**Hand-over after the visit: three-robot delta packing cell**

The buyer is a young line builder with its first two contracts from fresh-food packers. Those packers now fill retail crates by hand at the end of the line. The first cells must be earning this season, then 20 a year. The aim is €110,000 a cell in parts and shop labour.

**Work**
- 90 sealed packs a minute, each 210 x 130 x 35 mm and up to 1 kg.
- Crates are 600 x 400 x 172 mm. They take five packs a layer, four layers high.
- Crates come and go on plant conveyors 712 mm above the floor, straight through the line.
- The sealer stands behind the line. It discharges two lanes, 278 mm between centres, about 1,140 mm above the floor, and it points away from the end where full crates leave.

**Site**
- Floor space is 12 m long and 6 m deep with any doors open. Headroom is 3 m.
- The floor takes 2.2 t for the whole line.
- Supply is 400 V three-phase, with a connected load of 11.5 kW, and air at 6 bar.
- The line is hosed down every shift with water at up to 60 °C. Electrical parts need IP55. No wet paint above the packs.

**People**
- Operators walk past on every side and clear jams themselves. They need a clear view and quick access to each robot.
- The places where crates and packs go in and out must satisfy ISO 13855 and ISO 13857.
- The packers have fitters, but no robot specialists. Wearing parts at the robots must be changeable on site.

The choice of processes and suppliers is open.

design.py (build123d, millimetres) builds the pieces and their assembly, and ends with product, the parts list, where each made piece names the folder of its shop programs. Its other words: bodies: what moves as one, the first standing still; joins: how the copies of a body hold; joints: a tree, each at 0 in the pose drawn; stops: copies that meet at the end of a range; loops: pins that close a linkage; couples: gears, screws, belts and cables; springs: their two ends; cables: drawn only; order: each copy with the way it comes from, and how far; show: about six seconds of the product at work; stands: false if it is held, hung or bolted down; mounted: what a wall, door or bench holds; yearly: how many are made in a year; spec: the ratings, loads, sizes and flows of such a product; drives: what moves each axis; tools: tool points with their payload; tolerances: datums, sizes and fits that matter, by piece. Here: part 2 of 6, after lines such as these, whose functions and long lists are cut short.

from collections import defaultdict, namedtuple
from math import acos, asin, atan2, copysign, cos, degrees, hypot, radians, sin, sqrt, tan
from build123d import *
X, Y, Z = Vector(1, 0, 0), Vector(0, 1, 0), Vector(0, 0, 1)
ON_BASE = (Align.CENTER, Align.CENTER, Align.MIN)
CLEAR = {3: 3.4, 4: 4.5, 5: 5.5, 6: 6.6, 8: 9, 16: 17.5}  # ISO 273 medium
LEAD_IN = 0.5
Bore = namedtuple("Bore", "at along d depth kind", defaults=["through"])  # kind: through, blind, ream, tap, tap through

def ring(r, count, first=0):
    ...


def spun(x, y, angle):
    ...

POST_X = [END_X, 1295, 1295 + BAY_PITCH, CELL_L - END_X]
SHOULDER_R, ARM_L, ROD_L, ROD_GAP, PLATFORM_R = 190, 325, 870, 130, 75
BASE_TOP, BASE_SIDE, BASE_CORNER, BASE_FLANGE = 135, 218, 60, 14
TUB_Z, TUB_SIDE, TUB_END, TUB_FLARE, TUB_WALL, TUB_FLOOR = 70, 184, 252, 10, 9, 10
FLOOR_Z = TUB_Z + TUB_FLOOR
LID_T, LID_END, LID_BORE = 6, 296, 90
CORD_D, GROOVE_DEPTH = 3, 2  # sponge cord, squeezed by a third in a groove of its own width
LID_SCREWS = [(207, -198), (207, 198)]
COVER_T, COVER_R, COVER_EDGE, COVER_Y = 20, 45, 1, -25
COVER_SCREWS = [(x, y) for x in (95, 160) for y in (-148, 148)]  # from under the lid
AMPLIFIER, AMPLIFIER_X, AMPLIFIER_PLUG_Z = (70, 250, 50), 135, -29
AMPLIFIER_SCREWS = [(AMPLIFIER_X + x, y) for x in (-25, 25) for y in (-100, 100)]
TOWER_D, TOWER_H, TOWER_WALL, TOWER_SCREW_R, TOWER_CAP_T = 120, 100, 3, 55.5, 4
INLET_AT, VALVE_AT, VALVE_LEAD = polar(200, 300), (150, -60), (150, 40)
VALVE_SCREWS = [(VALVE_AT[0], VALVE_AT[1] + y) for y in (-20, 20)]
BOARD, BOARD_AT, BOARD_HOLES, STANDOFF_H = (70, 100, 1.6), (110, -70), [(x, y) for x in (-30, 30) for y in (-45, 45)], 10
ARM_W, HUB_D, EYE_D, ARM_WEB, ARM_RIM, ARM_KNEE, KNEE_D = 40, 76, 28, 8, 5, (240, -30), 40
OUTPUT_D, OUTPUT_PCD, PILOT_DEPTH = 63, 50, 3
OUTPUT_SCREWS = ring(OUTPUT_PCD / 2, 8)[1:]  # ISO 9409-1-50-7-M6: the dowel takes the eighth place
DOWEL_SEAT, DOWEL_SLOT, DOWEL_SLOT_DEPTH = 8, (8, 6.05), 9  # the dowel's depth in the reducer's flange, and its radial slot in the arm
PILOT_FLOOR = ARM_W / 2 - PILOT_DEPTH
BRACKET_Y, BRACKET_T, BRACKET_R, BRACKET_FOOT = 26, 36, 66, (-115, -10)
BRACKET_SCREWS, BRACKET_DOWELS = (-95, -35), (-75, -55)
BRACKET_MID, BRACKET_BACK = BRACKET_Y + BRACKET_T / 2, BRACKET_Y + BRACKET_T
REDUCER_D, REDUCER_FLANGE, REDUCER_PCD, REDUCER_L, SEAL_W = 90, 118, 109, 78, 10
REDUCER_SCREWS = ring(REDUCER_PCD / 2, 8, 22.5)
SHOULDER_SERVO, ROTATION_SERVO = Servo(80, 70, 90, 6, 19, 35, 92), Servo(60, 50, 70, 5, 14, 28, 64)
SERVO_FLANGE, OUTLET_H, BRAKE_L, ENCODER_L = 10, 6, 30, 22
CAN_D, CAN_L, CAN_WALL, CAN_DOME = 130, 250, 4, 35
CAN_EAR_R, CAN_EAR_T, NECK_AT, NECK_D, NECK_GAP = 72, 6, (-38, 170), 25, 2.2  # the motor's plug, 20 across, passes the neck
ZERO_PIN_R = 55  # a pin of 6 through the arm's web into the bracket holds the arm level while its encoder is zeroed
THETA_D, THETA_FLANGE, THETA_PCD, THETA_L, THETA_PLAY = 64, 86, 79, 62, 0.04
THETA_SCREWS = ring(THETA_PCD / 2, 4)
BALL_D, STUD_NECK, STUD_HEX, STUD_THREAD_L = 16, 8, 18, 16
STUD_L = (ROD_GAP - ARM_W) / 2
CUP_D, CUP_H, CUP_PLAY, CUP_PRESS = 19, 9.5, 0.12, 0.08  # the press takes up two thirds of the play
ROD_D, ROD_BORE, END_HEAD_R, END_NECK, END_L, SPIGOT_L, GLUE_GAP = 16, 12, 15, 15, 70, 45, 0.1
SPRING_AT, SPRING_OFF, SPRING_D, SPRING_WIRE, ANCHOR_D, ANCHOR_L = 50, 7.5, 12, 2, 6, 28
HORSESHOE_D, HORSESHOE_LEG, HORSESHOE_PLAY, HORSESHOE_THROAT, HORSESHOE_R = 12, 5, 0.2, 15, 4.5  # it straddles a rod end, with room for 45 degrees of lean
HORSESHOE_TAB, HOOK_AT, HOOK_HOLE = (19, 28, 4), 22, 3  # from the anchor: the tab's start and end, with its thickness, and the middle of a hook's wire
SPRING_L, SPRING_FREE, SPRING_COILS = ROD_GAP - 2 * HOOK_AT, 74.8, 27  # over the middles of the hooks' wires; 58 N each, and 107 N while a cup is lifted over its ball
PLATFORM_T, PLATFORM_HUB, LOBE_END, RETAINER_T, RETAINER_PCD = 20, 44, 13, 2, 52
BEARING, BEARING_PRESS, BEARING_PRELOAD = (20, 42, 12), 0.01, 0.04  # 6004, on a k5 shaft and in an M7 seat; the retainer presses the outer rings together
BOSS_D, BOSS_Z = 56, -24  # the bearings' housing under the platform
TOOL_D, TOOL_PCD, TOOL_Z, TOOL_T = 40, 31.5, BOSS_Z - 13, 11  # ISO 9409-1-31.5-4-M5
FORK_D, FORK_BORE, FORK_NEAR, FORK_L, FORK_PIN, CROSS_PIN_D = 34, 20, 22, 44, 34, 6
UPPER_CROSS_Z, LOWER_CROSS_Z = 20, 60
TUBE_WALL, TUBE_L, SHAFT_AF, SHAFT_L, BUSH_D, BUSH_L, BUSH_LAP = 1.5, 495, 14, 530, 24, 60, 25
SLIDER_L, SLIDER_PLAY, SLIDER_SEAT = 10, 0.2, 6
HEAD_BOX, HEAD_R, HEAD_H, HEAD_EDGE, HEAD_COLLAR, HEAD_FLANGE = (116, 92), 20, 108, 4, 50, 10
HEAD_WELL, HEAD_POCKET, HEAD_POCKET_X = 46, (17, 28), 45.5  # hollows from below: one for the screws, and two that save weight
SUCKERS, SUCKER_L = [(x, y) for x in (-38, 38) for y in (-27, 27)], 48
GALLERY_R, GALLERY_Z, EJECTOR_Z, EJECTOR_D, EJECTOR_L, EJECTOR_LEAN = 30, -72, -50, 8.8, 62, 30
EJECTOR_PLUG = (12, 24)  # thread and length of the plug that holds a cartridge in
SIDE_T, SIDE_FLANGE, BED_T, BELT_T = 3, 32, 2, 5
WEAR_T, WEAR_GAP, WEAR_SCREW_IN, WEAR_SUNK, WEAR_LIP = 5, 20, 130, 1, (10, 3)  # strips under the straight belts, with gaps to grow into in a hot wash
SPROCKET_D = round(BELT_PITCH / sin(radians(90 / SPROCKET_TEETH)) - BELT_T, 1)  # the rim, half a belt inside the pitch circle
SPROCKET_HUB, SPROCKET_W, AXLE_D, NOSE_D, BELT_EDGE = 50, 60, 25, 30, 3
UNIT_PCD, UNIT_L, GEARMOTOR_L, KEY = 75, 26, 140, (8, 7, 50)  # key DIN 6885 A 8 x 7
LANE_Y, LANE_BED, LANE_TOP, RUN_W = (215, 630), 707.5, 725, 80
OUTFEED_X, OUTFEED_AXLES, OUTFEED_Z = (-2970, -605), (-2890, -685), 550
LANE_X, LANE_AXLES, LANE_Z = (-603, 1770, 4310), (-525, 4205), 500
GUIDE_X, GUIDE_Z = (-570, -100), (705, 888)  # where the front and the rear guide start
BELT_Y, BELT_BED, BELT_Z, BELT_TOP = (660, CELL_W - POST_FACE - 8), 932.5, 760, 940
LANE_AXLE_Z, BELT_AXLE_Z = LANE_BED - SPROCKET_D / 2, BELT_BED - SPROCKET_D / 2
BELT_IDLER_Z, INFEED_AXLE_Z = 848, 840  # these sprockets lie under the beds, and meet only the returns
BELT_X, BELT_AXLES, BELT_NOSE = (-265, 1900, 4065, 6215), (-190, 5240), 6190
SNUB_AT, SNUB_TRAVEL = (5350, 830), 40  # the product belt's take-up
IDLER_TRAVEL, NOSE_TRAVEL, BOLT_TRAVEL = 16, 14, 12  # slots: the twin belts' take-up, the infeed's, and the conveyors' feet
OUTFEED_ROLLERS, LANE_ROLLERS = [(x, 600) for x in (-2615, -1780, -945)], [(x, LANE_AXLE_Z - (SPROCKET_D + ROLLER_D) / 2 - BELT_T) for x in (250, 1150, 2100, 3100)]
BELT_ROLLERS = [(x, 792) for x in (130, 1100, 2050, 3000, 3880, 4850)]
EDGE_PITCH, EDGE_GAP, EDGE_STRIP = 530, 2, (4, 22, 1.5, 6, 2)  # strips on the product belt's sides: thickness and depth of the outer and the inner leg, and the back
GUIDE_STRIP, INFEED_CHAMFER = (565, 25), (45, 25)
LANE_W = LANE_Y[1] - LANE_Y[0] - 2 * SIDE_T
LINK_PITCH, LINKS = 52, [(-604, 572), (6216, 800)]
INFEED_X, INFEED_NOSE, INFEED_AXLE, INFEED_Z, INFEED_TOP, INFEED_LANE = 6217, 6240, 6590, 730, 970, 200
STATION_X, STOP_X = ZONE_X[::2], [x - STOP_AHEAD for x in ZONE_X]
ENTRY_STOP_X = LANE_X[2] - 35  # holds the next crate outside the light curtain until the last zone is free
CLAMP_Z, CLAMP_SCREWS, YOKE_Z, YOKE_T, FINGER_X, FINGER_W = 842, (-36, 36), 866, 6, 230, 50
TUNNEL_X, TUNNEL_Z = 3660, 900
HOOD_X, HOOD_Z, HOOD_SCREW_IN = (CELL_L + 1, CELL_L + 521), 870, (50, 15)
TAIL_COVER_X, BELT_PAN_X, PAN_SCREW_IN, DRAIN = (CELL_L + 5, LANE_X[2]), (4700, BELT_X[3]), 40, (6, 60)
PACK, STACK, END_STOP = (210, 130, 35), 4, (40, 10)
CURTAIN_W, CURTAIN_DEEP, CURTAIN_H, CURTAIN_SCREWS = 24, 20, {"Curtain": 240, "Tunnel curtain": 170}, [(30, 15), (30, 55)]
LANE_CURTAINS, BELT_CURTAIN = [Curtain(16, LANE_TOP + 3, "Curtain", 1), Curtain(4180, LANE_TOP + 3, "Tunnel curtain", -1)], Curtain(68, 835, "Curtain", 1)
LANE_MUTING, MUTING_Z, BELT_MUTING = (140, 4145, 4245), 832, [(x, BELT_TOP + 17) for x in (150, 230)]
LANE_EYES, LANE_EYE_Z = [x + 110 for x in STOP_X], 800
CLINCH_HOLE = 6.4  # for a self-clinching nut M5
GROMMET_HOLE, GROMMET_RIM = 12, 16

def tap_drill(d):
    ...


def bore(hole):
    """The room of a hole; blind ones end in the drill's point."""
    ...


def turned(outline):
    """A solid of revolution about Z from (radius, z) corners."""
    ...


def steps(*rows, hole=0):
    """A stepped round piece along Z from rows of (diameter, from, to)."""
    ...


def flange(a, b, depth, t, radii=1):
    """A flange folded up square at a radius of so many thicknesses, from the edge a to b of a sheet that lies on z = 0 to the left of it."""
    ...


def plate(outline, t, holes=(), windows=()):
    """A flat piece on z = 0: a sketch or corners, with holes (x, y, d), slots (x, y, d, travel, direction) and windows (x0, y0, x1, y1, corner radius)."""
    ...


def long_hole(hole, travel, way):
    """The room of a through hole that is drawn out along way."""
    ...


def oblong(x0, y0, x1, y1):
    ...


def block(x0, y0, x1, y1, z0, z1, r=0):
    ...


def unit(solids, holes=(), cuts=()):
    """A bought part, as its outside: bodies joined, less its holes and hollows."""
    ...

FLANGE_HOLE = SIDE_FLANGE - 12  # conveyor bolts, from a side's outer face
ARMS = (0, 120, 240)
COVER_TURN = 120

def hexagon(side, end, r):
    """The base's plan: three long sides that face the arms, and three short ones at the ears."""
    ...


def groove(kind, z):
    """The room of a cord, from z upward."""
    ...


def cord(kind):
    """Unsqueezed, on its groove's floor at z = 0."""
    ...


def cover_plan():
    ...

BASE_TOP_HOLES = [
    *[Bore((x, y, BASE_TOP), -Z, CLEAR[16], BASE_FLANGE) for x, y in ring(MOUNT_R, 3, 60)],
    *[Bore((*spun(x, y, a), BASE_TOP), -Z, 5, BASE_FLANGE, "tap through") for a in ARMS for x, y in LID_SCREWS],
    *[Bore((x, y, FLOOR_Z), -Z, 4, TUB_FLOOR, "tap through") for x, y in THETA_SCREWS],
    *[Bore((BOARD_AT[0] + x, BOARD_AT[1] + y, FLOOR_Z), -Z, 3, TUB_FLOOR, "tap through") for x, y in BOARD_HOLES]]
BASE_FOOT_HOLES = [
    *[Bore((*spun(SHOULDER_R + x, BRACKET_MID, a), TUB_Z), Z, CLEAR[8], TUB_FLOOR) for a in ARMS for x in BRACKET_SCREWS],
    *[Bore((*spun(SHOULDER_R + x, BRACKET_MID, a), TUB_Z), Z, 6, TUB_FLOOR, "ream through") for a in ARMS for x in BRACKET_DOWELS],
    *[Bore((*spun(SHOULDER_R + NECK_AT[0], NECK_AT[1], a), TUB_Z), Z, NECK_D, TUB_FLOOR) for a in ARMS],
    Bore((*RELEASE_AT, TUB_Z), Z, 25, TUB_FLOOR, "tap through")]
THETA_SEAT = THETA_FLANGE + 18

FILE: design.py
def base_casting(stock=0):
    """The tub and its flange with three ears; stock lies on the rim, on the underside and on the rotation reducer's seat."""
    rim_z = BASE_TOP - BASE_FLANGE
    with BuildPart() as part:
        with BuildSketch(Plane.XY.offset(BASE_TOP)) as plan:
            RegularPolygon(BASE_SIDE, 3, major_radius=False, rotation=60)
            fillet(plan.vertices(), BASE_CORNER)
        extrude(amount=-BASE_FLANGE, taper=2)
        extrude(Plane.XY.offset(TUB_Z) * hexagon(TUB_SIDE, TUB_END, 30), amount=rim_z - TUB_Z, taper=-TUB_FLARE)
        fillet(part.faces().filter_by(Plane.XY).sort_by(Axis.Z)[-2].inner_wires()[0].edges(), 6)
        if stock:
            extrude(plan.sketch, amount=stock, taper=-2)
            extrude(Plane.XY.offset(TUB_Z) * hexagon(TUB_SIDE, TUB_END, 30), amount=-stock, taper=TUB_FLARE)
        room = extrude(Plane.XY.offset(FLOOR_Z) * hexagon(TUB_SIDE - TUB_WALL + 2, TUB_END - TUB_WALL + 2, 23), amount=80, taper=-TUB_FLARE, mode=Mode.PRIVATE)
        add(room.solid().fillet(5, room.edges().group_by(Axis.Z)[0]), mode=Mode.SUBTRACT)
        if stock:
            add(turned([(0, FLOOR_Z), (THETA_SEAT / 2 - 1, FLOOR_Z), (THETA_FLANGE / 2 + 1, FLOOR_Z + stock), (0, FLOOR_Z + stock)]))
    return part.part


def make_base():
    with BuildPart() as part:
        add(base_casting())
        add(turned([(0, TUB_Z), (THETA_D / 2, TUB_Z), (THETA_D / 2, FLOOR_Z - LEAD_IN), (THETA_D / 2 + LEAD_IN, FLOOR_Z), (0, FLOOR_Z)]), mode=Mode.SUBTRACT)
        add(groove("Lid", BASE_TOP - GROOVE_DEPTH), mode=Mode.SUBTRACT)
        for hole in BASE_TOP_HOLES + BASE_FOOT_HOLES:
            add(bore(hole), mode=Mode.SUBTRACT)
    return part.part


LID_HOLES = [Bore((x, y, LID_T), -Z, d, LID_T, "tap through") for d, spots in (
    (5, ring(TOWER_SCREW_R, 2)), (4, VALVE_SCREWS), (25, [INLET_AT])) for x, y in spots]


def make_lid():
    with BuildPart() as part:
        with BuildSketch():
            add(hexagon(BASE_SIDE, LID_END, 10))
            Circle(LID_BORE / 2, mode=Mode.SUBTRACT)
            with Locations([spun(x, y, a) for a in ARMS for x, y in LID_SCREWS] + [spun(x, y, COVER_TURN) for x, y in COVER_SCREWS]):
                Circle(CLEAR[5] / 2, mode=Mode.SUBTRACT)
            with Locations(VALVE_LEAD):
                Circle(GROMMET_HOLE / 2, mode=Mode.SUBTRACT)
            with Locations(Rot(0, 0, COVER_TURN) * Pos(AMPLIFIER_X, 0)):
                RectangleRounded(AMPLIFIER[0] + 10, AMPLIFIER[1] + 10, 8, mode=Mode.SUBTRACT)
        extrude(amount=LID_T)
        for hole in LID_HOLES:
            add(bore(hole), mode=Mode.SUBTRACT)
    return part.part


COVER_HOLES = [Bore((x, y, 0), Z, d, 12, "tap") for d, spots in ((5, COVER_SCREWS), (4, AMPLIFIER_SCREWS)) for x, y in spots]


def make_amplifier_cover():
    """A plain plate; the amplifier hangs under it on thermal paste and sheds its heat through it."""
    with BuildPart() as part:
        extrude(cover_plan(), amount=COVER_T)
        chamfer(part.edges().group_by(Axis.Z)[-1], COVER_EDGE)
        add(groove("Cover", 0), mode=Mode.SUBTRACT)
        for hole in COVER_HOLES:
            add(bore(hole), mode=Mode.SUBTRACT)
    return part.part


def make_tower():
    """A tube with a grooved flange inside each end, and a boss for each of its two screws."""
    high = TOWER_H - TOWER_CAP_T
    with BuildPart() as part:
        add(steps((TOWER_D, 0, high), hole=TOWER_D - 2 * TOWER_WALL))
        for z in (0, high - 5):
            add(steps((TOWER_D - 1, z, z + 5), hole=LID_BORE))
        with BuildSketch():
            with Locations(ring(TOWER_SCREW_R + 1, 2)):
                Circle(8)
            Circle(TOWER_D / 2 - 1, mode=Mode.INTERSECT)
        extrude(amount=high)
        for z in (0, high - GROOVE_DEPTH):
            add(groove("Tower", z), mode=Mode.SUBTRACT)
        with Locations(ring(TOWER_SCREW_R, 2)):
            Cylinder(CLEAR[5] / 2, TOWER_H, align=ON_BASE, mode=Mode.SUBTRACT)
    return part.part


def make_tower_cap():
    with BuildSketch() as disc:
        Circle(TOWER_D / 2 + 2)
    return plate(disc.sketch, TOWER_CAP_T, [(x, y, CLEAR[5]) for x, y in ring(TOWER_SCREW_R, 2)])


def bracket_outline():
    """About the shoulder's axis: x outward, y down from the base."""
    with BuildSketch() as outline:
        Circle(BRACKET_R)
        Polygon((BRACKET_FOOT[0], -TUB_Z), (BRACKET_FOOT[1], -TUB_Z), (30, -40), (-40, 50), (BRACKET_FOOT[0], -40), align=None)
        with Locations((CAN_EAR_R, 0)):
            Circle(9)
        fillet([v for v in outline.vertices() if 60 < hypot(v.X, v.Y) < BRACKET_R + 1], 10)
    return outline.sketch


BRACKET_BACK_HOLES = [Bore((x, y, BRACKET_T), -Z, 5, 13, "tap") for x, y in REDUCER_SCREWS + ring(CAN_EAR_R, 2)]
BRACKET_FOOT_HOLES = [*[Bore((x, -TUB_Z, BRACKET_T / 2), Y, 8, 18, "tap") for x in BRACKET_SCREWS],
                      *[Bore((x, -TUB_Z, BRACKET_T / 2), Y, 6, 10, "ream") for x in BRACKET_DOWELS]]
BRACKET_ZERO_HOLE = Bore((ZERO_PIN_R, 0, 0), Z, 6, 10, "ream")


def make_drive_bracket():
    with BuildPart() as part:
        extrude(bracket_outline(), amount=BRACKET_T)
        Cylinder(REDUCER_D / 2, BRACKET_T, align=ON_BASE, mode=Mode.SUBTRACT)
        chamfer([e for e in part.edges().filter_by(GeomType.CIRCLE) if abs(e.radius - REDUCER_D / 2) < 0.01], LEAD_IN)
        add(groove("Can", BRACKET_T - GROOVE_DEPTH), mode=Mode.SUBTRACT)
        for hole in [*BRACKET_BACK_HOLES, *BRACKET_FOOT_HOLES, BRACKET_ZERO_HOLE]:
            add(bore(hole), mode=Mode.SUBTRACT)
    return part.part


def can_shape(inset):
    """The can's outside, or its room a wall's thickness within; its end is slightly crowned, for draft."""
    r, top = CAN_D / 2 - inset, CAN_L - inset
    with BuildPart() as part:
        with BuildSketch(Plane.XZ) as half:
            Polygon((0, 0), (r, 0), (r, top - r * tan(radians(3))), (0, top), align=None)
            fillet(half.vertices().sort_by_distance((r, top, 0))[0], CAN_DOME - inset)
        revolve(axis=Axis.Z)
    return part.part


NECK_MOUTH = Vector(NECK_AT[0], NECK_GAP - TUB_Z, NECK_AT[1] - BRACKET_BACK)
CAN_HOLES = [*[Bore((x, y, 0), Z, CLEAR[5], CAN_EAR_T) for x, y in ring(CAN_EAR_R, 2)], Bore(NECK_MOUTH, Y, NECK_D, 42)]


def can_casting():
    """Solid, with its two ears and its neck; it parts in the plane of the ears."""
    with BuildPart() as part:
        add(can_shape(0))
        with BuildSketch():
            SlotCenterToCenter(2 * CAN_EAR_R, 18)
        extrude(amount=CAN_EAR_T)
        with BuildSketch(Plane(origin=NECK_MOUTH, z_dir=Y)):
            Circle(NECK_D / 2 + CAN_WALL)
        extrude(amount=48, taper=-2)
    return part.part


def make_motor_can():
    """Stands on the bracket's back and sheds the motor's heat; its neck meets the cable hole in the base's floor."""
    with BuildPart() as part:
        add(can_casting())
        add(can_shape(CAN_WALL), mode=Mode.SUBTRACT)
        for hole in CAN_HOLES:
            add(bore(hole), mode=Mode.SUBTRACT)
    return part.part


def taper(a, r0, b, r1):
    """Circles about a and b, and the tangents between them."""
    a, b = Vector(*a), Vector(*b)
    way = (b - a).normalized()
    sides = [way.rotate(Axis.Z, k * degrees(acos((r0 - r1) / (b - a).length))) for k in (-1, 1)]
    with BuildSketch() as outline:
        with BuildLine():
            Line(a + sides[0] * r0, b + sides[0] * r1)
            ThreePointArc(b + sides[0] * r1, b + way * r1, b + sides[1] * r1)
            Line(b + sides[1] * r1, a + sides[1] * r0)
            ThreePointArc(a + sides[1] * r0, a - way * r0, a + sides[0] * r0)
        make_face()
    return outline.sketch


def arm_outline():
    with BuildSketch() as outline:
        add(taper((0, 0), HUB_D / 2, ARM_KNEE, KNEE_D / 2))
        add(taper(ARM_KNEE, KNEE_D / 2, (ARM_L, 0), EYE_D / 2))
        fillet(outline.vertices().sort_by_distance((ARM_KNEE[0], 0, 0))[0], 60)
    return outline.sketch


def arm_pockets():
    """One on each side of the knee, a rim's width inside the outline."""
    hub, knee, eye = Vector(0, 0, HUB_D / 2), Vector(*ARM_KNEE, KNEE_D / 2), Vector(ARM_L, 0, EYE_D / 2)
    with BuildSketch() as pockets:
        for start, end, shares in ((hub, knee, (0.3, 0.92)), (knee, eye, (0.2, 0.7))):
            a, b = (start + (end - start) * share for share in shares)
            add(taper((a.X, a.Y), a.Z - ARM_RIM, (b.X, b.Y), b.Z - ARM_RIM))
    return pockets.sketch


def dowel_slot():
    """The pilot alone centres the arm; the dowel bears on the slot's flanks and only clocks it."""
    with BuildSketch(Plane.XY.offset(PILOT_FLOOR)) as slot:
        with Locations((OUTPUT_PCD / 2, 0)):
            SlotOverall(*DOWEL_SLOT)
    return slot.sketch


ARM_SEAT = ARM_W / 2 - 7  # under the screw heads
ARM_HOLES = [*[Bore((x, y, ARM_W / 2), -Z, CLEAR[6], ARM_W) for x, y in OUTPUT_SCREWS],
             Bore((ARM_L, 0, ARM_W / 2), -Z, 8, ARM_W, "tap through"),
             Bore((ZERO_PIN_R, 0, ARM_WEB / 2), -Z, 6, ARM_WEB, "ream through")]
ARM_COUNTERBORES = [Bore((x, y, -ARM_W / 2), Z, 11, 7) for x, y in OUTPUT_SCREWS]
PILOT_WALL = [-OUTPUT_D / 2, 0, PILOT_FLOOR + PILOT_DEPTH / 2]
DOWEL_FLANKS = [[OUTPUT_PCD / 2, side * DOWEL_SLOT[1] / 2, PILOT_FLOOR - DOWEL_SLOT_DEPTH / 2] for side in (-1, 1)]


def make_upper_arm():
    """An arched I-beam, whose knee clears the rods' springs; its hub sits on the reducer's flange."""
    with BuildPart() as part:
        extrude(arm_outline(), amount=ARM_W / 2, both=True)
        for side in (1, -1):
            extrude(Plane.XY.offset(side * ARM_WEB / 2) * arm_pockets(), amount=ARM_W, dir=Z * side, mode=Mode.SUBTRACT)
        r = OUTPUT_D / 2
        add(turned([(0, PILOT_FLOOR), (r, PILOT_FLOOR), (r, ARM_W / 2 - LEAD_IN), (r + LEAD_IN, ARM_W / 2), (0, ARM_W / 2)]), mode=Mode.SUBTRACT)
        extrude(dowel_slot(), amount=-DOWEL_SLOT_DEPTH, mode=Mode.SUBTRACT)
        chamfer(part.edges(Select.LAST).group_by(Axis.Z)[-1], LEAD_IN)
        with Locations([hole.at for hole in ARM_COUNTERBORES]):
            Cylinder(ARM_COUNTERBORES[0].d / 2, ARM_COUNTERBORES[0].depth, align=ON_BASE, mode=Mode.SUBTRACT)
        for hole in ARM_HOLES:
            add(bore(hole), mode=Mode.SUBTRACT)
    return part.part


STUD_COLLAR, STUD_CONE, STUD_RELIEF, STUD_ROOT, STUD_BLEND = (22, 8), 32, 2.5, 6.2, 2
STUD_NECK_Z = STUD_L - sqrt((BALL_D / 2) ** 2 - (STUD_NECK / 2) ** 2)


def make_ball_stud():
    with BuildPart() as part:
        with BuildSketch(Plane.XZ):
            with BuildLine():
                Polyline((0, STUD_L + BALL_D / 2), (0, -STUD_THREAD_L), (3, -STUD_THREAD_L), (4, 1 - STUD_THREAD_L), (4, -STUD_RELIEF), (STUD_ROOT / 2, -STUD_RELIEF), (STUD_ROOT / 2, 0),
                         (STUD_COLLAR[0] / 2, 0), (STUD_COLLAR[0] / 2, STUD_COLLAR[1]), (STUD_NECK / 2, STUD_CONE), (STUD_NECK / 2, STUD_NECK_Z))
                ThreePointArc((STUD_NECK / 2, STUD_NECK_Z), (BALL_D / 2, STUD_L), (0, STUD_L + BALL_D / 2))
            fillet(make_face().vertices().sort_by_distance((STUD_NECK / 2, STUD_NECK_Z, 0))[0], STUD_BLEND)
        revolve(axis=Axis.Z)
        with BuildSketch(Plane.XY.offset(-STUD_THREAD_L)):
            RegularPolygon(STUD_HEX / 2, 6, major_radius=False)
        extrude(amount=2 * STUD_L, mode=Mode.INTERSECT)
    return part.part


CUP_DRAIN = 5


def make_ball_cup():
    """Its mouth lies in z = 0, through the ball's centre."""
    r = (CUP_D + CUP_PRESS) / 2
    with BuildPart() as part:
        add(turned([(CUP_DRAIN / 2, -CUP_H), (r - LEAD_IN, -CUP_H), (r, LEAD_IN - CUP_H), (r, 0), (CUP_DRAIN / 2, 0)]))
        Sphere((BALL_D + CUP_PLAY) / 2, mode=Mode.SUBTRACT)
    return part.part


END_NECK_Z, END_CONE, END_FLAT, END_BLEND = sqrt(END_HEAD_R ** 2 - (END_NECK / 2) ** 2), (30, 42), 17, 3
END_HOLES = [Bore((0, 0, 0), -X, 4, END_HEAD_R), Bore((0, ROD_D / 2, SPRING_AT), -Y, ANCHOR_D, ROD_D, "ream through")]


def make_rod_end():
    """The ball's centre is the origin; the rod runs along Z and the cup opens toward +X. The flat runs out in a radius."""
    spigot = (ROD_BORE - GLUE_GAP) / 2
    with BuildPart() as part:
        with BuildSketch(Plane.XZ):
            with BuildLine():
                ThreePointArc((0, -END_HEAD_R), (END_HEAD_R, 0), (END_NECK / 2, END_NECK_Z))
                Polyline((END_NECK / 2, END_NECK_Z), (END_NECK / 2, END_CONE[0]), (ROD_D / 2, END_CONE[1]), (ROD_D / 2, END_L), (spigot, END_L),
                         (spigot, END_L + SPIGOT_L - 1), (spigot - 1, END_L + SPIGOT_L), (0, END_L + SPIGOT_L), (0, -END_HEAD_R))
            fillet(make_face().vertices().sort_by_distance((END_NECK / 2, END_NECK_Z, 0))[0], END_BLEND)
        revolve(axis=Axis.Z)
        with BuildSketch(Plane.XZ), Locations((END_HEAD_R, END_FLAT - 2 * END_HEAD_R)):
            RectangleRounded(2 * END_HEAD_R, 4 * END_HEAD_R, END_BLEND)
        extrude(amount=END_HEAD_R + 1, both=True, mode=Mode.SUBTRACT)
        with BuildSketch(Plane.YZ):
            Circle(CUP_D / 2)
        extrude(amount=-CUP_H, mode=Mode.SUBTRACT)
        for hole in END_HOLES:
            add(bore(hole), mode=Mode.SUBTRACT)
    return part.part


def make_rod():
    return steps((ROD_D, 0, ROD_L - 2 * END_L), hole=ROD_BORE)


ANCHOR_PRESS, ANCHOR_END, ANCHOR_COLLAR = 0.03, 5.8, 7.5


def make_spring_anchor():
    """Its middle is pressed into the rod end up to the collar; the horseshoe swivels on the collar and on the thin end."""
    thin, seat, collar, half = ANCHOR_END / 2, (ANCHOR_D + ANCHOR_PRESS) / 2, ANCHOR_COLLAR / 2, ANCHOR_L / 2
    return turned([(0, -half), (thin - LEAD_IN, -half), (thin, LEAD_IN - half), (thin, -ROD_D / 2), (seat, 1 - ROD_D / 2), (seat, ROD_D / 2),
                   (collar, ROD_D / 2), (collar, half - LEAD_IN), (collar - LEAD_IN, half), (0, half)])


HORSESHOE_GAP = ROD_D + 2 * HORSESHOE_PLAY
HORSESHOE_W = HORSESHOE_GAP + 2 * HORSESHOE_LEG
HOOK_R, HOOK_BED = (SPRING_D - SPRING_WIRE) / 2, 0.2  # a hook's wire beds into the edges of its hole
HOOK_SEAT = HOOK_AT - HOOK_BED + HOOK_R - sqrt((HOOK_R - SPRING_WIRE / 2) ** 2 - (HORSESHOE_TAB[2] / 2) ** 2)

HORSESHOE_EYES = [Bore((0, 0, z), -Z, d + HORSESHOE_PLAY, HORSESHOE_LEG) for z, d in ((HORSESHOE_W / 2, ANCHOR_COLLAR), (-HORSESHOE_GAP / 2, ANCHOR_END))]
HOOK_HOLES = [Bore((HOOK_SEAT - HOOK_HOLE / 2, HORSESHOE_TAB[2] / 2, z), -Y, HOOK_HOLE, HORSESHOE_TAB[2]) for z in (-SPRING_OFF, SPRING_OFF)]


def horseshoe_outline():
    start, end, t = HORSESHOE_TAB
    with BuildSketch() as outline:
        add(taper((0, 0), HORSESHOE_D / 2, (start - t / 2, 0), t / 2))
        with Locations((end / 2, 0)):
            SlotOverall(end, t)
        fillet([v for v in outline.vertices() if HORSESHOE_THROAT < v.X < start], HORSESHOE_D)
    return outline.sketch


def horseshoe_throat():
    with BuildSketch(Plane.XZ) as throat:
        RectangleRounded(2 * HORSESHOE_THROAT, HORSESHOE_GAP, HORSESHOE_R)
    return throat.sketch


def make_spring_horseshoe():
    """It swivels about Z on the anchor. Two springs pull at its tab, inboard of the rod's axis, and so keep the cup facing its ball."""
    with BuildPart() as part:
        extrude(horseshoe_outline(), amount=HORSESHOE_W / 2, both=True)
        extrude(horseshoe_throat(), amount=HORSESHOE_D, both=True, mode=Mode.SUBTRACT)
        for hole in HORSESHOE_EYES + HOOK_HOLES:
            add(bore(hole), mode=Mode.SUBTRACT)
    return part.part


def make_rod_spring():
    """Each eye is hooked through a horseshoe's tab. The coils are drawn as a tube, and the eyes shut and up to the middle of their wire"""
    start = 2 * HOOK_R - SPRING_WIRE / 2
    with BuildPart() as part:
        add(steps((SPRING_D, start, SPRING_L - start), hole=SPRING_D - 2 * SPRING_WIRE))
        with Locations([Pos(0, 0, z) * Rot(90, 0, 0) for z in (HOOK_R, SPRING_L - HOOK_R)]):
            Torus(HOOK_R, SPRING_WIRE / 2)
        Cylinder(SPRING_D, SPRING_L, align=ON_BASE, mode=Mode.INTERSECT)
    return part.part


def platform_outline():
    with BuildSketch() as outline:
        Circle(PLATFORM_HUB)
        with PolarLocations((PLATFORM_R + LOBE_END) / 2, 3):
            Rectangle(PLATFORM_R + LOBE_END, ARM_W)
        fillet([v for v in outline.vertices() if hypot(v.X, v.Y) < PLATFORM_HUB + 1], 16)
        fillet([v for v in outline.vertices() if hypot(v.X, v.Y) > PLATFORM_R + LOBE_END], 3)
    return outline.sketch


SPACER, SPACER_L = (26, 20.1), LOWER_CROSS_Z - FORK_L - PLATFORM_T / 2  # one between the bearings, one under the fork
SEAT_Z, SEAT_SHOULDER = PLATFORM_T / 2 - 2 * BEARING[2] - SPACER_L, 37
SEAT_D, SEAT_FLOOR = BEARING[1] - BEARING_PRESS, SEAT_Z + BEARING_PRELOAD
PLATFORM_TOP_HOLES = [*[Bore((x, y, PLATFORM_T / 2), -Z, 3, 8, "tap") for x, y in ring(RETAINER_PCD / 2, 3, 60)],
                      *[Bore((x, y, PLATFORM_T / 2), -Z, 24, PLATFORM_T) for x, y in ring(48, 3)]]
PLATFORM_STUD_HOLES = [Bore((*spun(PLATFORM_R, ARM_W / 2, a), 0), -Y.rotate(Axis.Z, a), 8, ARM_W, "tap through") for a in ARMS]


def make_platform():
    r, top = SEAT_D / 2, PLATFORM_T / 2
    with BuildPart() as part:
        extrude(platform_outline(), amount=top, both=True)
        add(steps((BOSS_D, BOSS_Z, -top)))
        add(turned([(0, BOSS_Z), (SEAT_SHOULDER / 2, BOSS_Z), (SEAT_SHOULDER / 2, SEAT_FLOOR), (r, SEAT_FLOOR), (r, top - LEAD_IN), (r + LEAD_IN, top), (0, top)]), mode=Mode.SUBTRACT)
        for hole in PLATFORM_TOP_HOLES + PLATFORM_STUD_HOLES:
            add(bore(hole), mode=Mode.SUBTRACT)
    return part.part


def make_bearing_retainer():
    with BuildSketch() as disc:
        Circle(RETAINER_PCD / 2 + 5)
    return plate(disc.sketch, RETAINER_T, [(0, 0, SEAT_SHOULDER + 1), *[(x, y, CLEAR[3]) for x, y in ring(RETAINER_PCD / 2, 3, 60)]])


SPINDLE_TOP, SPINDLE_SHOULDER = LOWER_CROSS_Z - FORK_NEAR - 2, 23
SPINDLE_HOLES = [*[Bore((x, y, TOOL_Z), Z, 5, TOOL_T, "tap through") for x, y in ring(TOOL_PCD / 2, 4, 45)],
                 Bore((TOOL_PCD / 2, 0, TOOL_Z), Z, 5, TOOL_T, "ream through"),
                 Bore((BEARING[0] / 2, 0, LOWER_CROSS_Z - FORK_PIN), -X, CROSS_PIN_D, BEARING[0], "ream through")]


def make_spindle():
    """Its flange is ISO 9409-1-31.5-4-M5."""
    r = BEARING[0] / 2
    with BuildPart() as part:
        add(turned([(0, TOOL_Z), (TOOL_D / 2 - LEAD_IN, TOOL_Z), (TOOL_D / 2, TOOL_Z + LEAD_IN), (TOOL_D / 2, TOOL_Z + TOOL_T), (SPINDLE_SHOULDER / 2, TOOL_Z + TOOL_T),
                    (SPINDLE_SHOULDER / 2, SEAT_Z), (r + BEARING_PRESS / 2, SEAT_Z), (r + BEARING_PRESS / 2, PLATFORM_T / 2), (r, PLATFORM_T / 2 + 1), (r, SPINDLE_TOP - 1), (r - 1, SPINDLE_TOP), (0, SPINDLE_TOP)]))
        for hole in SPINDLE_HOLES:
            add(bore(hole), mode=Mode.SUBTRACT)
    return part.part


def make_spindle_spacer():
    return steps((SPACER[0], 0, SPACER_L), hole=SPACER[1])


FORK_SEAT = FORK_NEAR + 2  # where a shaft ends, from the cross
BREATHER_D, BREATHER_OFF = 4, 6  # just under the fork the air goes in and out; just over the bush wash water drains
TUBE_HOLES = [Bore((FORK_BORE / 2, 0, FORK_PIN - FORK_SEAT), -X, CROSS_PIN_D, FORK_BORE, "ream through"),
              *[Bore((0, FORK_BORE / 2, z), -Y, BREATHER_D, FORK_BORE) for z in (FORK_L - FORK_SEAT + BREATHER_OFF, TUBE_L - BUSH_LAP - BREATHER_OFF)]]
SHAFT_HOLES = [Bore((0, SHAFT_AF / 2, FORK_PIN - FORK_SEAT), -Y, CROSS_PIN_D, SHAFT_AF, "ream through"), Bore((0, 0, SHAFT_L), -Z, 5, 13, "tap")]
SLIDE_PLAY, BUSH_MOUTH = 0.05, 17  # the tool turns 0.35 degrees each way in this play


def hex_bar(af, z0, z1):
    with BuildPart() as part:
        with BuildSketch(Plane.XY.offset(z0)):
            RegularPolygon(af / 2, 6, major_radius=False)
        extrude(amount=z1 - z0)
    return part.part


def make_telescope_tube():
    return unit([steps((FORK_BORE, 0, TUBE_L), hole=FORK_BORE - 2 * TUBE_WALL)], TUBE_HOLES)


def make_telescope_slider():
    """On the shaft's upper end: it guides it in the tube, and stops on the bush before the shaft can come out."""
    r = (FORK_BORE - 2 * TUBE_WALL - SLIDER_PLAY) / 2
    return turned([(CLEAR[5] / 2, 0), (r, 0), (r, SLIDER_L - LEAD_IN), (r - LEAD_IN, SLIDER_L), (5, SLIDER_L), (5, SLIDER_SEAT), (CLEAR[5] / 2, SLIDER_SEAT)])


def make_telescope_shaft():
    """The fork drives it by its flats; the pin only keeps it in."""
    return unit([hex_bar(SHAFT_AF, 0, SHAFT_L)], SHAFT_HOLES)


def make_telescope_bush():
    """Bonded over the tube's end, in a jig that lines up the two forks' pins; its hexagon, in food-grade grease, carries the torque."""
    r = BUSH_D / 2
    with BuildPart() as part:
        add(turned([(0, 0), (r - LEAD_IN, 0), (r, LEAD_IN), (r, BUSH_L - LEAD_IN), (r - LEAD_IN, BUSH_L), (0, BUSH_L)]))
        Cylinder((FORK_BORE + GLUE_GAP) / 2, BUSH_LAP, align=ON_BASE, mode=Mode.SUBTRACT)
        add(turned([(0, BUSH_LAP), (BUSH_MOUTH / 2 - 1, BUSH_LAP), (SHAFT_AF / 2, BUSH_LAP + LEAD_IN), (SHAFT_AF / 2, BUSH_L - 1.5), (BUSH_MOUTH / 2, BUSH_L), (0, BUSH_L)]), mode=Mode.SUBTRACT)
        add(hex_bar(SHAFT_AF + SLIDE_PLAY, 0, BUSH_L), mode=Mode.SUBTRACT)
    return part.part


HEAD_SPIGOT = 3  # the recess that takes the tool flange
NIPPLE, BARB = (10, 10), (13, 5)  # the barb catches behind the cup's neck
EJECTOR_SEAT, PLUG_AT = EJECTOR_D + 0.2, EJECTOR_L - EJECTOR_PLUG[1]
SEAT_FROM, SEAT_TO = 7, 30  # along an ejector: its drilled seat, which is narrower than the plug's thread so that the O-rings pass that freely
HEAD_SCREWS, SLEEVE_D, SLEEVE_BORE, SLEEVE_RIM = ring(TOOL_PCD / 2, 4, 45), 8, 5.2, (12, 2)
HEAD_HOLES = [*[Bore((x, y, 0), -Z, SLEEVE_D + GLUE_GAP, HEAD_FLANGE) for x, y in HEAD_SCREWS], Bore((TOOL_PCD / 2, 0, 0), -Z, 5, HEAD_FLANGE, "ream through")]
INLET_L, FITTING_L, FITTING_THREAD = 56, 20, (12, 24)  # the inlet's boss leans like the ejectors, so that the hose leaves over the crate's rim and under the platform
HORN_D = 21


def ejector_axis(x, y, z=EJECTOR_Z):
    """From over the gallery, up and outward over the cup at x, y."""
    out = Vector(x, y).normalized()
    return Plane(origin=out * GALLERY_R + Z * z, z_dir=out * sin(radians(EJECTOR_LEAN)) + Z * cos(radians(EJECTOR_LEAN)), x_dir=Z.cross(out))


def port_hole(axis, mouth, thread):
    return Bore(tuple(axis.from_local_coords((0, 0, mouth))), tuple(-axis.z_dir), thread[0], thread[1] + 3, "tap")


INLET_AXIS = ejector_axis(0, 1, GALLERY_Z)
HEAD_INLET = INLET_AXIS.location * Pos(0, 0, INLET_L)
PLUG_HOLES, INLET_HOLE = [port_hole(ejector_axis(x, y), EJECTOR_L, EJECTOR_PLUG) for x, y in SUCKERS], port_hole(INLET_AXIS, INLET_L, FITTING_THREAD)
PORT_DEPTH = EJECTOR_L - SEAT_TO  # of the tap drill


def make_vacuum_head():
    """Air goes from the inlet round a gallery and up to four ejectors; each draws on its own cup, which sits on a barb. The tool flange sits on z = 0."""
    seat, core, inlet_floor = EJECTOR_SEAT / 2, tap_drill(EJECTOR_PLUG[0]) / 2, INLET_L - PORT_DEPTH
    with BuildPart() as part:
        with BuildSketch():
            RectangleRounded(*HEAD_BOX, HEAD_R)
        extrude(amount=-HEAD_H)
        fillet(part.edges().group_by(Axis.Z)[-1], HEAD_EDGE)
        add(steps((HEAD_COLLAR, 0, HEAD_SPIGOT), hole=TOOL_D + 0.4))
        for x, y in SUCKERS:
            add(ejector_axis(x, y).location * steps((HORN_D, 5, EJECTOR_L)))
            add(Pos(x, y, -HEAD_H) * turned([(0, 0), (NIPPLE[0] / 2, 0), (NIPPLE[0] / 2, -NIPPLE[1]), (BARB[0] / 2, -NIPPLE[1]), (NIPPLE[0] / 2 - 1, -NIPPLE[1] - BARB[1]), (0, -NIPPLE[1] - BARB[1])]))
        add(INLET_AXIS.location * steps((HORN_D, 5, INLET_L)))
        with BuildSketch(Plane.XY.offset(-HEAD_FLANGE)):
            Circle(HEAD_WELL / 2)
            with Locations(ring(HEAD_POCKET_X, 2)):
                RectangleRounded(*HEAD_POCKET, 5)
        extrude(amount=HEAD_FLANGE - HEAD_H, mode=Mode.SUBTRACT)
        add(steps((2 * GALLERY_R + 7, GALLERY_Z - 3, GALLERY_Z + 3), hole=2 * GALLERY_R - 7), mode=Mode.SUBTRACT)
        for x, y in SUCKERS:
            axis = ejector_axis(x, y)
            add(bore(Bore((axis.origin.X, axis.origin.Y, GALLERY_Z), Z, 5, EJECTOR_Z - GALLERY_Z + 2, "blind")), mode=Mode.SUBTRACT)
            add(axis.location * turned([(0, 0), (2, 0), (2, SEAT_FROM - 0.6 * (seat - 2)), (seat, SEAT_FROM), (seat, SEAT_TO - 0.6 * (core - seat)), (core, SEAT_TO), (core, EJECTOR_L + 1), (0, EJECTOR_L + 1)]), mode=Mode.SUBTRACT)
            add(bore(Bore((x, y, -HEAD_H - NIPPLE[1] - BARB[1]), Z, 5, HEAD_H + NIPPLE[1] + BARB[1] + EJECTOR_Z + 14, "blind")), mode=Mode.SUBTRACT)
            add(bore(Bore((x, y, EJECTOR_Z + 11), -Vector(x, y).normalized(), 4, 9, "blind")), mode=Mode.SUBTRACT)
        add(INLET_AXIS.location * turned([(0, 0), (2.5, 0), (2.5, inlet_floor - 0.6 * (core - 2.5)), (core, inlet_floor), (core, INLET_L + 1), (0, INLET_L + 1)]), mode=Mode.SUBTRACT)
        for hole in HEAD_HOLES:
            add(bore(hole), mode=Mode.SUBTRACT)
    return part.part


def make_head_sleeve():
    """Bonded into the head. The screw clamps it to the tool flange, steel on steel, and the nylon hangs on its rim."""
    r, (rim, t) = SLEEVE_D / 2, SLEEVE_RIM
    return turned([(SLEEVE_BORE / 2, 0), (r - LEAD_IN, 0), (r, LEAD_IN), (r, HEAD_FLANGE), (rim / 2, HEAD_FLANGE), (rim / 2, HEAD_FLANGE + t), (SLEEVE_BORE / 2, HEAD_FLANGE + t)])


def make_brake_board():
    with BuildSketch() as outline:
        RectangleRounded(BOARD[0], BOARD[1], 3)
    return plate(outline.sketch, BOARD[2], [(x, y, 3.2) for x, y in BOARD_HOLES])


# ---------------------------------------------------------------- bought parts of the robot
OUTPUT_Z = PILOT_FLOOR - BRACKET_BACK  # the reducer's origin is the face that bears on the bracket
OUTPUT_HOLES = [*[Bore((x, y, OUTPUT_Z), Z, 6, 14, "tap") for x, y in OUTPUT_SCREWS], Bore((OUTPUT_PCD / 2, 0, OUTPUT_Z), Z, 6.02, DOWEL_SEAT, "ream")]


def adapter_holes(servo, z):
    return [Bore((x, y, z), -Z, servo.screw, 2 * servo.screw + 1, "tap") for x, y in ring(servo.pcd / 2, 4, 45)]


def square(side, z0, z1):
    return block(-side / 2, -side / 2, side / 2, side / 2, z0, z1, side / 10)


def clamp_screw_seat(servo, length):
    """Where the screw of a reducer's slit hub bears; it crosses the slit at x = 0."""
    return Vector(5, servo.shaft / 2 + 6, length - 13)


def clamp_hole(servo, length):
    return Bore(Vector(-0.75, *tuple(clamp_screw_seat(servo, length))[1:]), -X, 4, 11, "tap")


def clamping_hub(servo, length, sun, step):
    """A reducer's sun shaft, whose slit hub grips the motor's shaft."""
    seat = clamp_screw_seat(servo, length)
    return unit([steps((sun, 6, step + 0.05), (2 * sun + 8, step + 0.05, length - 20), (servo.shaft + 28, length - 20, length - 6))],
                [clamp_hole(servo, length), Bore(seat, -X, CLEAR[4], 5), Bore(seat + X, X, 7.5, 20)],
                [steps((servo.shaft, length - servo.shaft_l - 1, length)), block(-0.75, 0, 0.75, 30, length - 20, length)])


def hub_room(servo, length):
    """The hub's room in the motor adapter, with the hole for the key."""
    return [steps((servo.shaft + 28.1, length - 20.05, length - 4), (servo.pilot, length - 4, length + 1)), bore(Bore(clamp_screw_seat(servo, length), X, 8, servo.side))]


def make_reducer_housing():
    return unit([steps((REDUCER_D, -22, 0), (REDUCER_FLANGE, 0, 7), (REDUCER_D, 7, REDUCER_L - 25)), square(SHOULDER_SERVO.side, REDUCER_L - 25, REDUCER_L)],
                [*[Bore((x, y, 0), Z, CLEAR[5], 7) for x, y in REDUCER_SCREWS], *adapter_holes(SHOULDER_SERVO, REDUCER_L)],
                [steps((OUTPUT_D + 0.1, -23, -12), (76.1, -12, 30), (36.1, 30, REDUCER_L)), *hub_room(SHOULDER_SERVO, REDUCER_L)])


def make_reducer_output():
    return unit([steps((OUTPUT_D, OUTPUT_Z, -11.95), (76, -11.95, 29.95))], OUTPUT_HOLES, [steps((14.1, 5, 31))])


def make_reducer_input():
    return clamping_hub(SHOULDER_SERVO, REDUCER_L, 14, 30)


def servo_stator(servo):
    """Flange on z = 0, shaft toward -Z; the corners behind the flange leave room for its screws. Its leads are moulded into the outlet on its side, and are plugged in at their far ends."""
    reliefs = [Pos(x, y) * steps((3 * servo.screw, SERVO_FLANGE, servo.length + 1)) for x, y in ring(servo.pcd / 2 + servo.screw / 2, 4, 45)]
    outlet = block(-servo.side / 2 - OUTLET_H, -11, 0, 11, 16, 44, 2)
    return unit([square(servo.side, 0, servo.length), steps((servo.pilot, -3, 0)), outlet], [Bore((x, y, 0), Z, CLEAR[servo.screw], SERVO_FLANGE) for x, y in ring(servo.pcd / 2, 4, 45)],
                [steps((servo.shaft + 1.1, -4, 14), (servo.side / 2 + 1, 14, servo.length - 10), (12.1, servo.length - 10, servo.length + 1)), *reliefs])


def servo_rotor(servo, tail):
    return steps((servo.shaft, -servo.shaft_l, -4), (servo.shaft + 1, -4, 14.05), (servo.side / 2, 14.05, servo.length - 10.05), (12, servo.length - 10.05, servo.length + tail))


def make_shoulder_stator():
    return servo_stator(SHOULDER_SERVO)


def make_shoulder_rotor():
    return servo_rotor(SHOULDER_SERVO, BRAKE_L + 12)


def make_shoulder_brake():
    return steps((72, 0, BRAKE_L), hole=12.1)


def make_encoder():
    return unit([steps((52, 0, ENCODER_L - 3), (46, ENCODER_L - 3, ENCODER_L))], cuts=[steps((12.1, -1, 13))])


def make_rotation_stator():
    return servo_stator(ROTATION_SERVO)


def make_rotation_rotor():
    return servo_rotor(ROTATION_SERVO, 12)


def make_rotation_housing():
    return unit([steps((THETA_D - THETA_PLAY, -TUB_FLOOR, 0), (THETA_FLANGE, 0, 6), (THETA_D, 6, THETA_L - 18)), square(ROTATION_SERVO.side, THETA_L - 18, THETA_L)],
                [*[Bore((x, y, 0), Z, CLEAR[4], 6) for x, y in THETA_SCREWS], *adapter_holes(ROTATION_SERVO, THETA_L)],
                [steps((25.1, -TUB_FLOOR - 1, -4), (50.1, -4, 24), (28.1, 24, THETA_L)), *hub_room(ROTATION_SERVO, THETA_L)])


def make_rotation_output():
    cross = UPPER_CROSS_Z - FLOOR_Z
    return unit([steps((FORK_BORE, cross + FORK_SEAT, cross + FORK_L), (25, cross + FORK_L, -3.95), (50, -3.95, 23.95))],
                [Bore((FORK_BORE / 2, 0, cross + FORK_PIN), -X, CROSS_PIN_D, FORK_BORE)], [steps((10.1, 5, 25))])


def make_rotation_input():
    return clamping_hub(ROTATION_SERVO, THETA_L, 10, 24)


def make_shaft_seal():
    return unit([steps((REDUCER_D, 0, SEAL_W), hole=OUTPUT_D)], cuts=[steps((REDUCER_D - 5, 2, SEAL_W + 1), hole=OUTPUT_D + 5)])


def fork(seat, pin_way):
    """Half of a DIN 808 joint: the cross at the origin with its pin along X, the hub along +Z."""
    with BuildPart() as part:
        add(steps((FORK_D, FORK_NEAR, FORK_L)))
        with BuildSketch(Plane.YZ):
            Circle(7)
            Rectangle(14, FORK_NEAR + 1, align=(Align.CENTER, Align.MIN))
            Circle(4.02, mode=Mode.SUBTRACT)
        ears = extrude(amount=FORK_D / 2 - 2, both=True, mode=Mode.PRIVATE)
        add(ears - block(-11, -10, 11, 10, -10, FORK_L))
        add(seat, mode=Mode.SUBTRACT)
        add(bore(Bore(pin_way * (FORK_D / 2) + Z * FORK_PIN, -pin_way, CROSS_PIN_D, FORK_D)), mode=Mode.SUBTRACT)
    return part.part


def make_cardan_fork():
    return fork(steps((FORK_BORE, FORK_SEAT, FORK_L + 1)), X)


def make_cardan_hex_fork():
    return fork(hex_bar(SHAFT_AF, FORK_SEAT, FORK_L + 1), Y)


def make_cardan_cross():
    return unit([Plane(origin=(0, 0, 0), z_dir=way).location * steps((8, 2 - FORK_D / 2, -10.95), (10, -10.95, 10.95), (8, 10.95, FORK_D / 2 - 2)) for way in (X, Y)] + [block(-6, -6, 6, 6, -6, 6)])


def make_bearing_inner():
    return steps((27, 0, BEARING[2]), hole=BEARING[0])


def make_bearing_outer():
    return steps((BEARING[1], 0, BEARING[2]), hole=27.6)


def make_suction_cup():
    neck = NIPPLE[0] / 2 - 0.3
    folds = [(r, -10 - 5 * k) for k in range(7) for r in [17 if k % 2 else 11]]
    return turned([(neck, 0), (10, 0), (10, -8), *folds, (21, -SUCKER_L), (19, -SUCKER_L), (7, -41), (7, -NIPPLE[1]), (neck, -NIPPLE[1])])


def make_ejector():
    """Air comes in at its foot and leaves through its plug; it sucks at its waist, between two O-rings that aren't drawn"""
    body = steps((EJECTOR_D, 8.5, 12), (6, 12, 20), (EJECTOR_D, 20, SEAT_TO - 2), (8, SEAT_TO - 2, PLUG_AT), (EJECTOR_PLUG[0], PLUG_AT, EJECTOR_L))
    return unit([body, hex_bar(14, EJECTOR_L, EJECTOR_L + 8)], [Bore((0, 0, 0), Z, 4, EJECTOR_L + 8), Bore((0, 4, 16), -Y, 3, 8)])


def make_air_fitting():
    """The O-ring under its hexagon isn't drawn"""
    d, length = FITTING_THREAD
    return unit([steps((d, -length, 0), (14, 0, FITTING_L)), hex_bar(17, 0, 6)], cuts=[steps((5, -length - 1, 6), (8, 6, FITTING_L + 1))])


AMPLIFIER_PLUGS = (-108, -80, -52, 52, 80, 108, 0)
AMPLIFIER_HOLES = [Bore((x, y, 0), -Z, CLEAR[4], AMPLIFIER[2]) for x, y in AMPLIFIER_SCREWS]


def make_amplifier():
    w, l, h = AMPLIFIER
    plugs = [block(AMPLIFIER_X - w / 2 - 4, y - 12, AMPLIFIER_X, y + 12, AMPLIFIER_PLUG_Z - 7, AMPLIFIER_PLUG_Z + 7, 2) for y in AMPLIFIER_PLUGS]
    return unit([block(AMPLIFIER_X - w / 2, -l / 2, AMPLIFIER_X + w / 2, l / 2, -h, 0, 4), *plugs], AMPLIFIER_HOLES)


def make_inlet_socket():
    return unit([steps((25, -10, 0), (28, 0, 26)), hex_bar(32, 0, 5)], cuts=[steps((19, -11, 27))])


def make_release_button():
    """Its head lies under z = 0."""
    return unit([steps((18, -8, -6), (30, -6, 0), (25, 0, 16), (18, 16, 24))])


def make_air_valve():
    return unit([block(-11, -32, 11, 32, 0, 24, 2), block(-10, 32, 10, 62, 2, 26, 2)], [Bore((0, y - VALVE_AT[1], 0), Z, CLEAR[4], 24) for _, y in VALVE_SCREWS])


def make_lid_seal():
    return cord("Lid")


def make_cover_seal():
    return cord("Cover")


def make_tower_seal():
    return cord("Tower")


def make_can_seal():
    return cord("Can")


def make_neck_seal():
    return steps((34, 0, 3), hole=NECK_D)


def make_grommet():
    """Its rim lies on z = 0, and its barrel is squeezed into the hole below."""
    return steps((GROMMET_HOLE + 0.4, -6, 0), (GROMMET_RIM, 0, 2), hole=6)


def make_standoff():
    return unit([hex_bar(5.5, 0, STANDOFF_H), steps((3, -6, 0))], [Bore((0, 0, STANDOFF_H), -Z, 3, 6, "tap")])


# ================================================================ pieces of the conveyors
Side = namedtuple("Side", "x0 x1 z0 z1 holes bolts pan", defaults=[(), ()])
NOSE_Z, AXLE_HOLE = BELT_BED - NOSE_D / 2, 34
LINK_HOLES = [(x + k * LINK_PITCH / 2, z, CLEAR[8]) for x, z in LINKS for k in (-1, 1)]


def axle_holes(x, z, *take_up):
    return [(x, z, AXLE_HOLE, *take_up), *[(x + dx, z + dz, CLEAR[8], *take_up) for dx, dz in ring(UNIT_PCD / 2, 4, 45)]]


def roller_holes(spots):
    return [(x, z, CLEAR[8]) for x, z in spots]


def twin_holes(axles, rollers):
    return axle_holes(axles[0], LANE_AXLE_Z) + axle_holes(axles[1], LANE_AXLE_Z, IDLER_TRAVEL, 0) + roller_holes(rollers)


def curtain_holes(curtain):
    return [(curtain.x + curtain.hand * u, curtain.z + v, CLEAR[4]) for u, v in CURTAIN_SCREWS]


def pan_screws(span, count=2):
    a, b = span[0] + PAN_SCREW_IN, span[1] - PAN_SCREW_IN
    return [a + k * (b - a) / (count - 1) for k in range(count)]


HOOD_SCREWS = [(x, HOOD_Z + HOOD_SCREW_IN[1]) for x in (HOOD_X[0] + 2 * HOOD_SCREW_IN[0], HOOD_X[1] - HOOD_SCREW_IN[0])]
BELT_HOLES = [*axle_holes(BELT_AXLES[0], BELT_AXLE_Z), *axle_holes(BELT_AXLES[1], BELT_IDLER_Z), *roller_holes([(BELT_NOSE, NOSE_Z), *BELT_ROLLERS]), (*SNUB_AT, CLEAR[8], SNUB_TRAVEL, 90),
              *curtain_holes(BELT_CURTAIN), *[(x, z, CLINCH_HOLE) for x, z in HOOD_SCREWS]]
SPARE_HOLES = [*[(-2515 + 295 * k, 680, CLEAR[6]) for k in range(6)], *[(x, z, CLEAR[6]) for x in (-2385, -1195) for z in (570, 590)], *[(x, 692, CLEAR[8], 20, 0) for x in (-2715, -845)]]  # for guides and sensors
OUTFEED_SIDE = Side(*OUTFEED_X, OUTFEED_Z, LANE_TOP, twin_holes(OUTFEED_AXLES, OUTFEED_ROLLERS) + SPARE_HOLES)
LANE_SIDES = [Side(a, b, LANE_Z, LANE_TOP, twin_holes(LANE_AXLES, LANE_ROLLERS), POST_X, pan_screws(TAIL_COVER_X)) for a, b in zip(LANE_X, LANE_X[1:])]
BELT_SIDES = [Side(a, b, BELT_Z, BELT_TOP, BELT_HOLES, POST_X, pan_screws(BELT_PAN_X, 3)) for a, b in zip(BELT_X, BELT_X[1:])]


def conveyor_side(side, hand):
    """X along the cell and hand * Y up from the lower edge; the flange turns in under the belt."""
    holes = [h for h in side.holes + LINK_HOLES if side.x0 < h[0] < side.x1 and side.z0 < h[1] < side.z1]
    length, bend = side.x1 - side.x0, 2 * SIDE_T
    with BuildPart() as part:
        add(plate(oblong(0, hand * bend, length, hand * (side.z1 - side.z0)), SIDE_T, [(x - side.x0, hand * (z - side.z0), *size) for x, z, *size in holes]))
        add(flange(*[(0, hand * bend), (length, hand * bend)][::hand], SIDE_FLANGE, SIDE_T))
        for x in [x for x in side.bolts if side.x0 < x < side.x1]:
            add(long_hole(Bore((x - side.x0, 0, FLANGE_HOLE), Y * hand, CLEAR[8], SIDE_T), BOLT_TRAVEL, X), mode=Mode.SUBTRACT)
        for x in [x for x in side.pan if side.x0 < x < side.x1]:
            add(bore(Bore((x - side.x0, 0, FLANGE_HOLE), Y * hand, CLINCH_HOLE, SIDE_T)), mode=Mode.SUBTRACT)
    return part.part


def make_outfeed_front_side():
    return conveyor_side(OUTFEED_SIDE, -1)


def make_outfeed_rear_side():
    return conveyor_side(OUTFEED_SIDE, 1)


def make_lane_front_head():
    return conveyor_side(LANE_SIDES[0], -1)


def make_lane_rear_head():
    return conveyor_side(LANE_SIDES[0], 1)


def make_lane_front_tail():
    return conveyor_side(LANE_SIDES[1], -1)


def make_lane_rear_tail():
    return conveyor_side(LANE_SIDES[1], 1)


def make_belt_front_head():
    return conveyor_side(BELT_SIDES[0], -1)


def make_belt_rear_head():
    return conveyor_side(BELT_SIDES[0], 1)


def make_belt_front_middle():
    return conveyor_side(BELT_SIDES[1], -1)


def make_belt_rear_middle():
    return conveyor_side(BELT_SIDES[1], 1)


def make_belt_front_tail():
    return conveyor_side(BELT_SIDES[2], -1)


def make_belt_rear_tail():
    return conveyor_side(BELT_SIDES[2], 1)


def make_edge_strip():
    """Along Z. It clips over a side whose outer face lies on x = 0 and whose top edge lies on y = 0."""
    outer, low, inner, short, back = EDGE_STRIP
    with BuildSketch() as section:
        Polygon((0, 0), (0, -low), (outer, -low), (outer, back), (-SIDE_T - inner, back), (-SIDE_T - inner, -short), (-SIDE_T, -short), (-SIDE_T, 0), align=None)
        fillet(section.vertices().group_by(Axis.Y)[-1], inner)
    return plate(section.sketch, EDGE_PITCH - EDGE_GAP)


def make_guide_strip():
    return plate(oblong(0, 0, *GUIDE_STRIP), SIDE_T)


def make_link_plate():
    with BuildSketch() as outline:
        SlotCenterToCenter(LINK_PITCH, 30)
    return plate(outline.sketch, SIDE_T, [(k * LINK_PITCH / 2, 0, CLEAR[8]) for k in (-1, 1)])


def make_end_stop():
    return block(-END_STOP[0] / 2, -END_STOP[1] / 2, END_STOP[0] / 2, END_STOP[1] / 2, 0, LANE_Y[1] - LANE_Y[0])


GUIDE_L = [(LANE_X[2] - x) / 2 for x in GUIDE_X]


def eye_holes(x, z):
    """A sensor's window, between its two screws."""
    return [(x, z, EYE_WINDOW), *[(x, z + y - EYE_MID, CLEAR[4]) for y in EYE_SCREWS]]

def crate_guide(hand, section):
    """With a slit for the light curtain, windows for the sensors, and in front slots for the clamps' fingers. The tail rises to the tunnel's roof."""
    length, (foot, top) = GUIDE_L[hand > 0], GUIDE_Z
    start = GUIDE_X[hand > 0] + section * length
    edge = [(start + length, TUNNEL_Z), (TUNNEL_X, TUNNEL_Z), (TUNNEL_X - 30, top)] if section else [(start + length, top)]
    curtain, high = LANE_CURTAINS[section], edge[0][1]
    holes = [*curtain_holes(curtain), (curtain.x, (curtain.z + high) / 2, 12, high - curtain.z - 28, 90), *[h for x in LANE_MUTING for h in eye_holes(x, MUTING_Z)]]
    if hand < 0:
        holes += [h for x in LANE_EYES for h in eye_holes(x, LANE_EYE_Z)] + [(x + u, CLAMP_Z, CLEAR[5]) for x in STATION_X for u in CLAMP_SCREWS]
        holes += [(x + k * FINGER_X, YOKE_Z + YOKE_T / 2, YOKE_T + 4, FINGER_W, 0) for x in STATION_X for k in (-1, 1)]
    outline = [(x - start, z - foot) for x, z in [(start, foot), (start + length, foot), *edge, (start, top)]]
    return plate(outline, SIDE_T, [(x - start, z - foot, *size) for x, z, *size in holes if 0 < x - start < length])


def make_front_crate_guide():
    return crate_guide(-1, 0)


def make_rear_crate_guide():
    return crate_guide(1, 0)


def make_front_tail_guide():
    return crate_guide(-1, 1)


def make_rear_tail_guide():
    return crate_guide(1, 1)


BED_GAP, NOSE_WRAP, NOSE_W = 42, 175, LANE_W - 2 * RUN_W - 4 * BELT_EDGE  # BED_GAP: from an axle to the bed's end
STOP_SCREWS = [(0, y) for y in (-30, 30)]
SPROCKET_Y = {"lane": [LANE_Y[0] + SIDE_T + BELT_EDGE + RUN_W / 2, LANE_Y[1] - SIDE_T - BELT_EDGE - RUN_W / 2],
              "belt": [BELT_Y[0] + SIDE_T + BELT_EDGE + INFEED_LANE / 2, BELT_Y[1] - SIDE_T - BELT_EDGE - INFEED_LANE / 2]}
LANE_MID, BELT_MID = sum(LANE_Y) / 2, sum(BELT_Y) / 2


def bed(x0, x1, width, holes=(), tongue=0, head_tongue=0):
    """A bed, with X as in the cell less x0, and Y from the conveyor's middle. Its tongues run on between twin belts, and keep fingers from the sprockets."""
    end = x1 - x0
    half = [*[(-head_tongue, NOSE_W / 2), (0, NOSE_W / 2)] * (head_tongue > 0), (0, width / 2), (end, width / 2), *[(end, NOSE_W / 2), (end + tongue, NOSE_W / 2)] * (tongue > 0)]
    return plate([(x, -y) for x, y in half] + half[::-1], BED_T, [(x - x0, *rest) for x, *rest in holes if x0 < x < x1 + tongue])


STOP_HOLES = [h for x in [*STOP_X, ENTRY_STOP_X] for h in [(x, 0, 26), *[(x + dx, dy, CLEAR[6]) for dx, dy in STOP_SCREWS]]]
LANE_BEDS = (LANE_AXLES[0] + BED_GAP, LANE_X[1], LANE_AXLES[1] - BED_GAP)
BELT_BEDS = (BELT_AXLES[0] + BED_GAP, BELT_X[1], BELT_X[2], BELT_NOSE - NOSE_D / 2 - 3)
NOSE_R = SPROCKET_D / 2 - WEAR_T
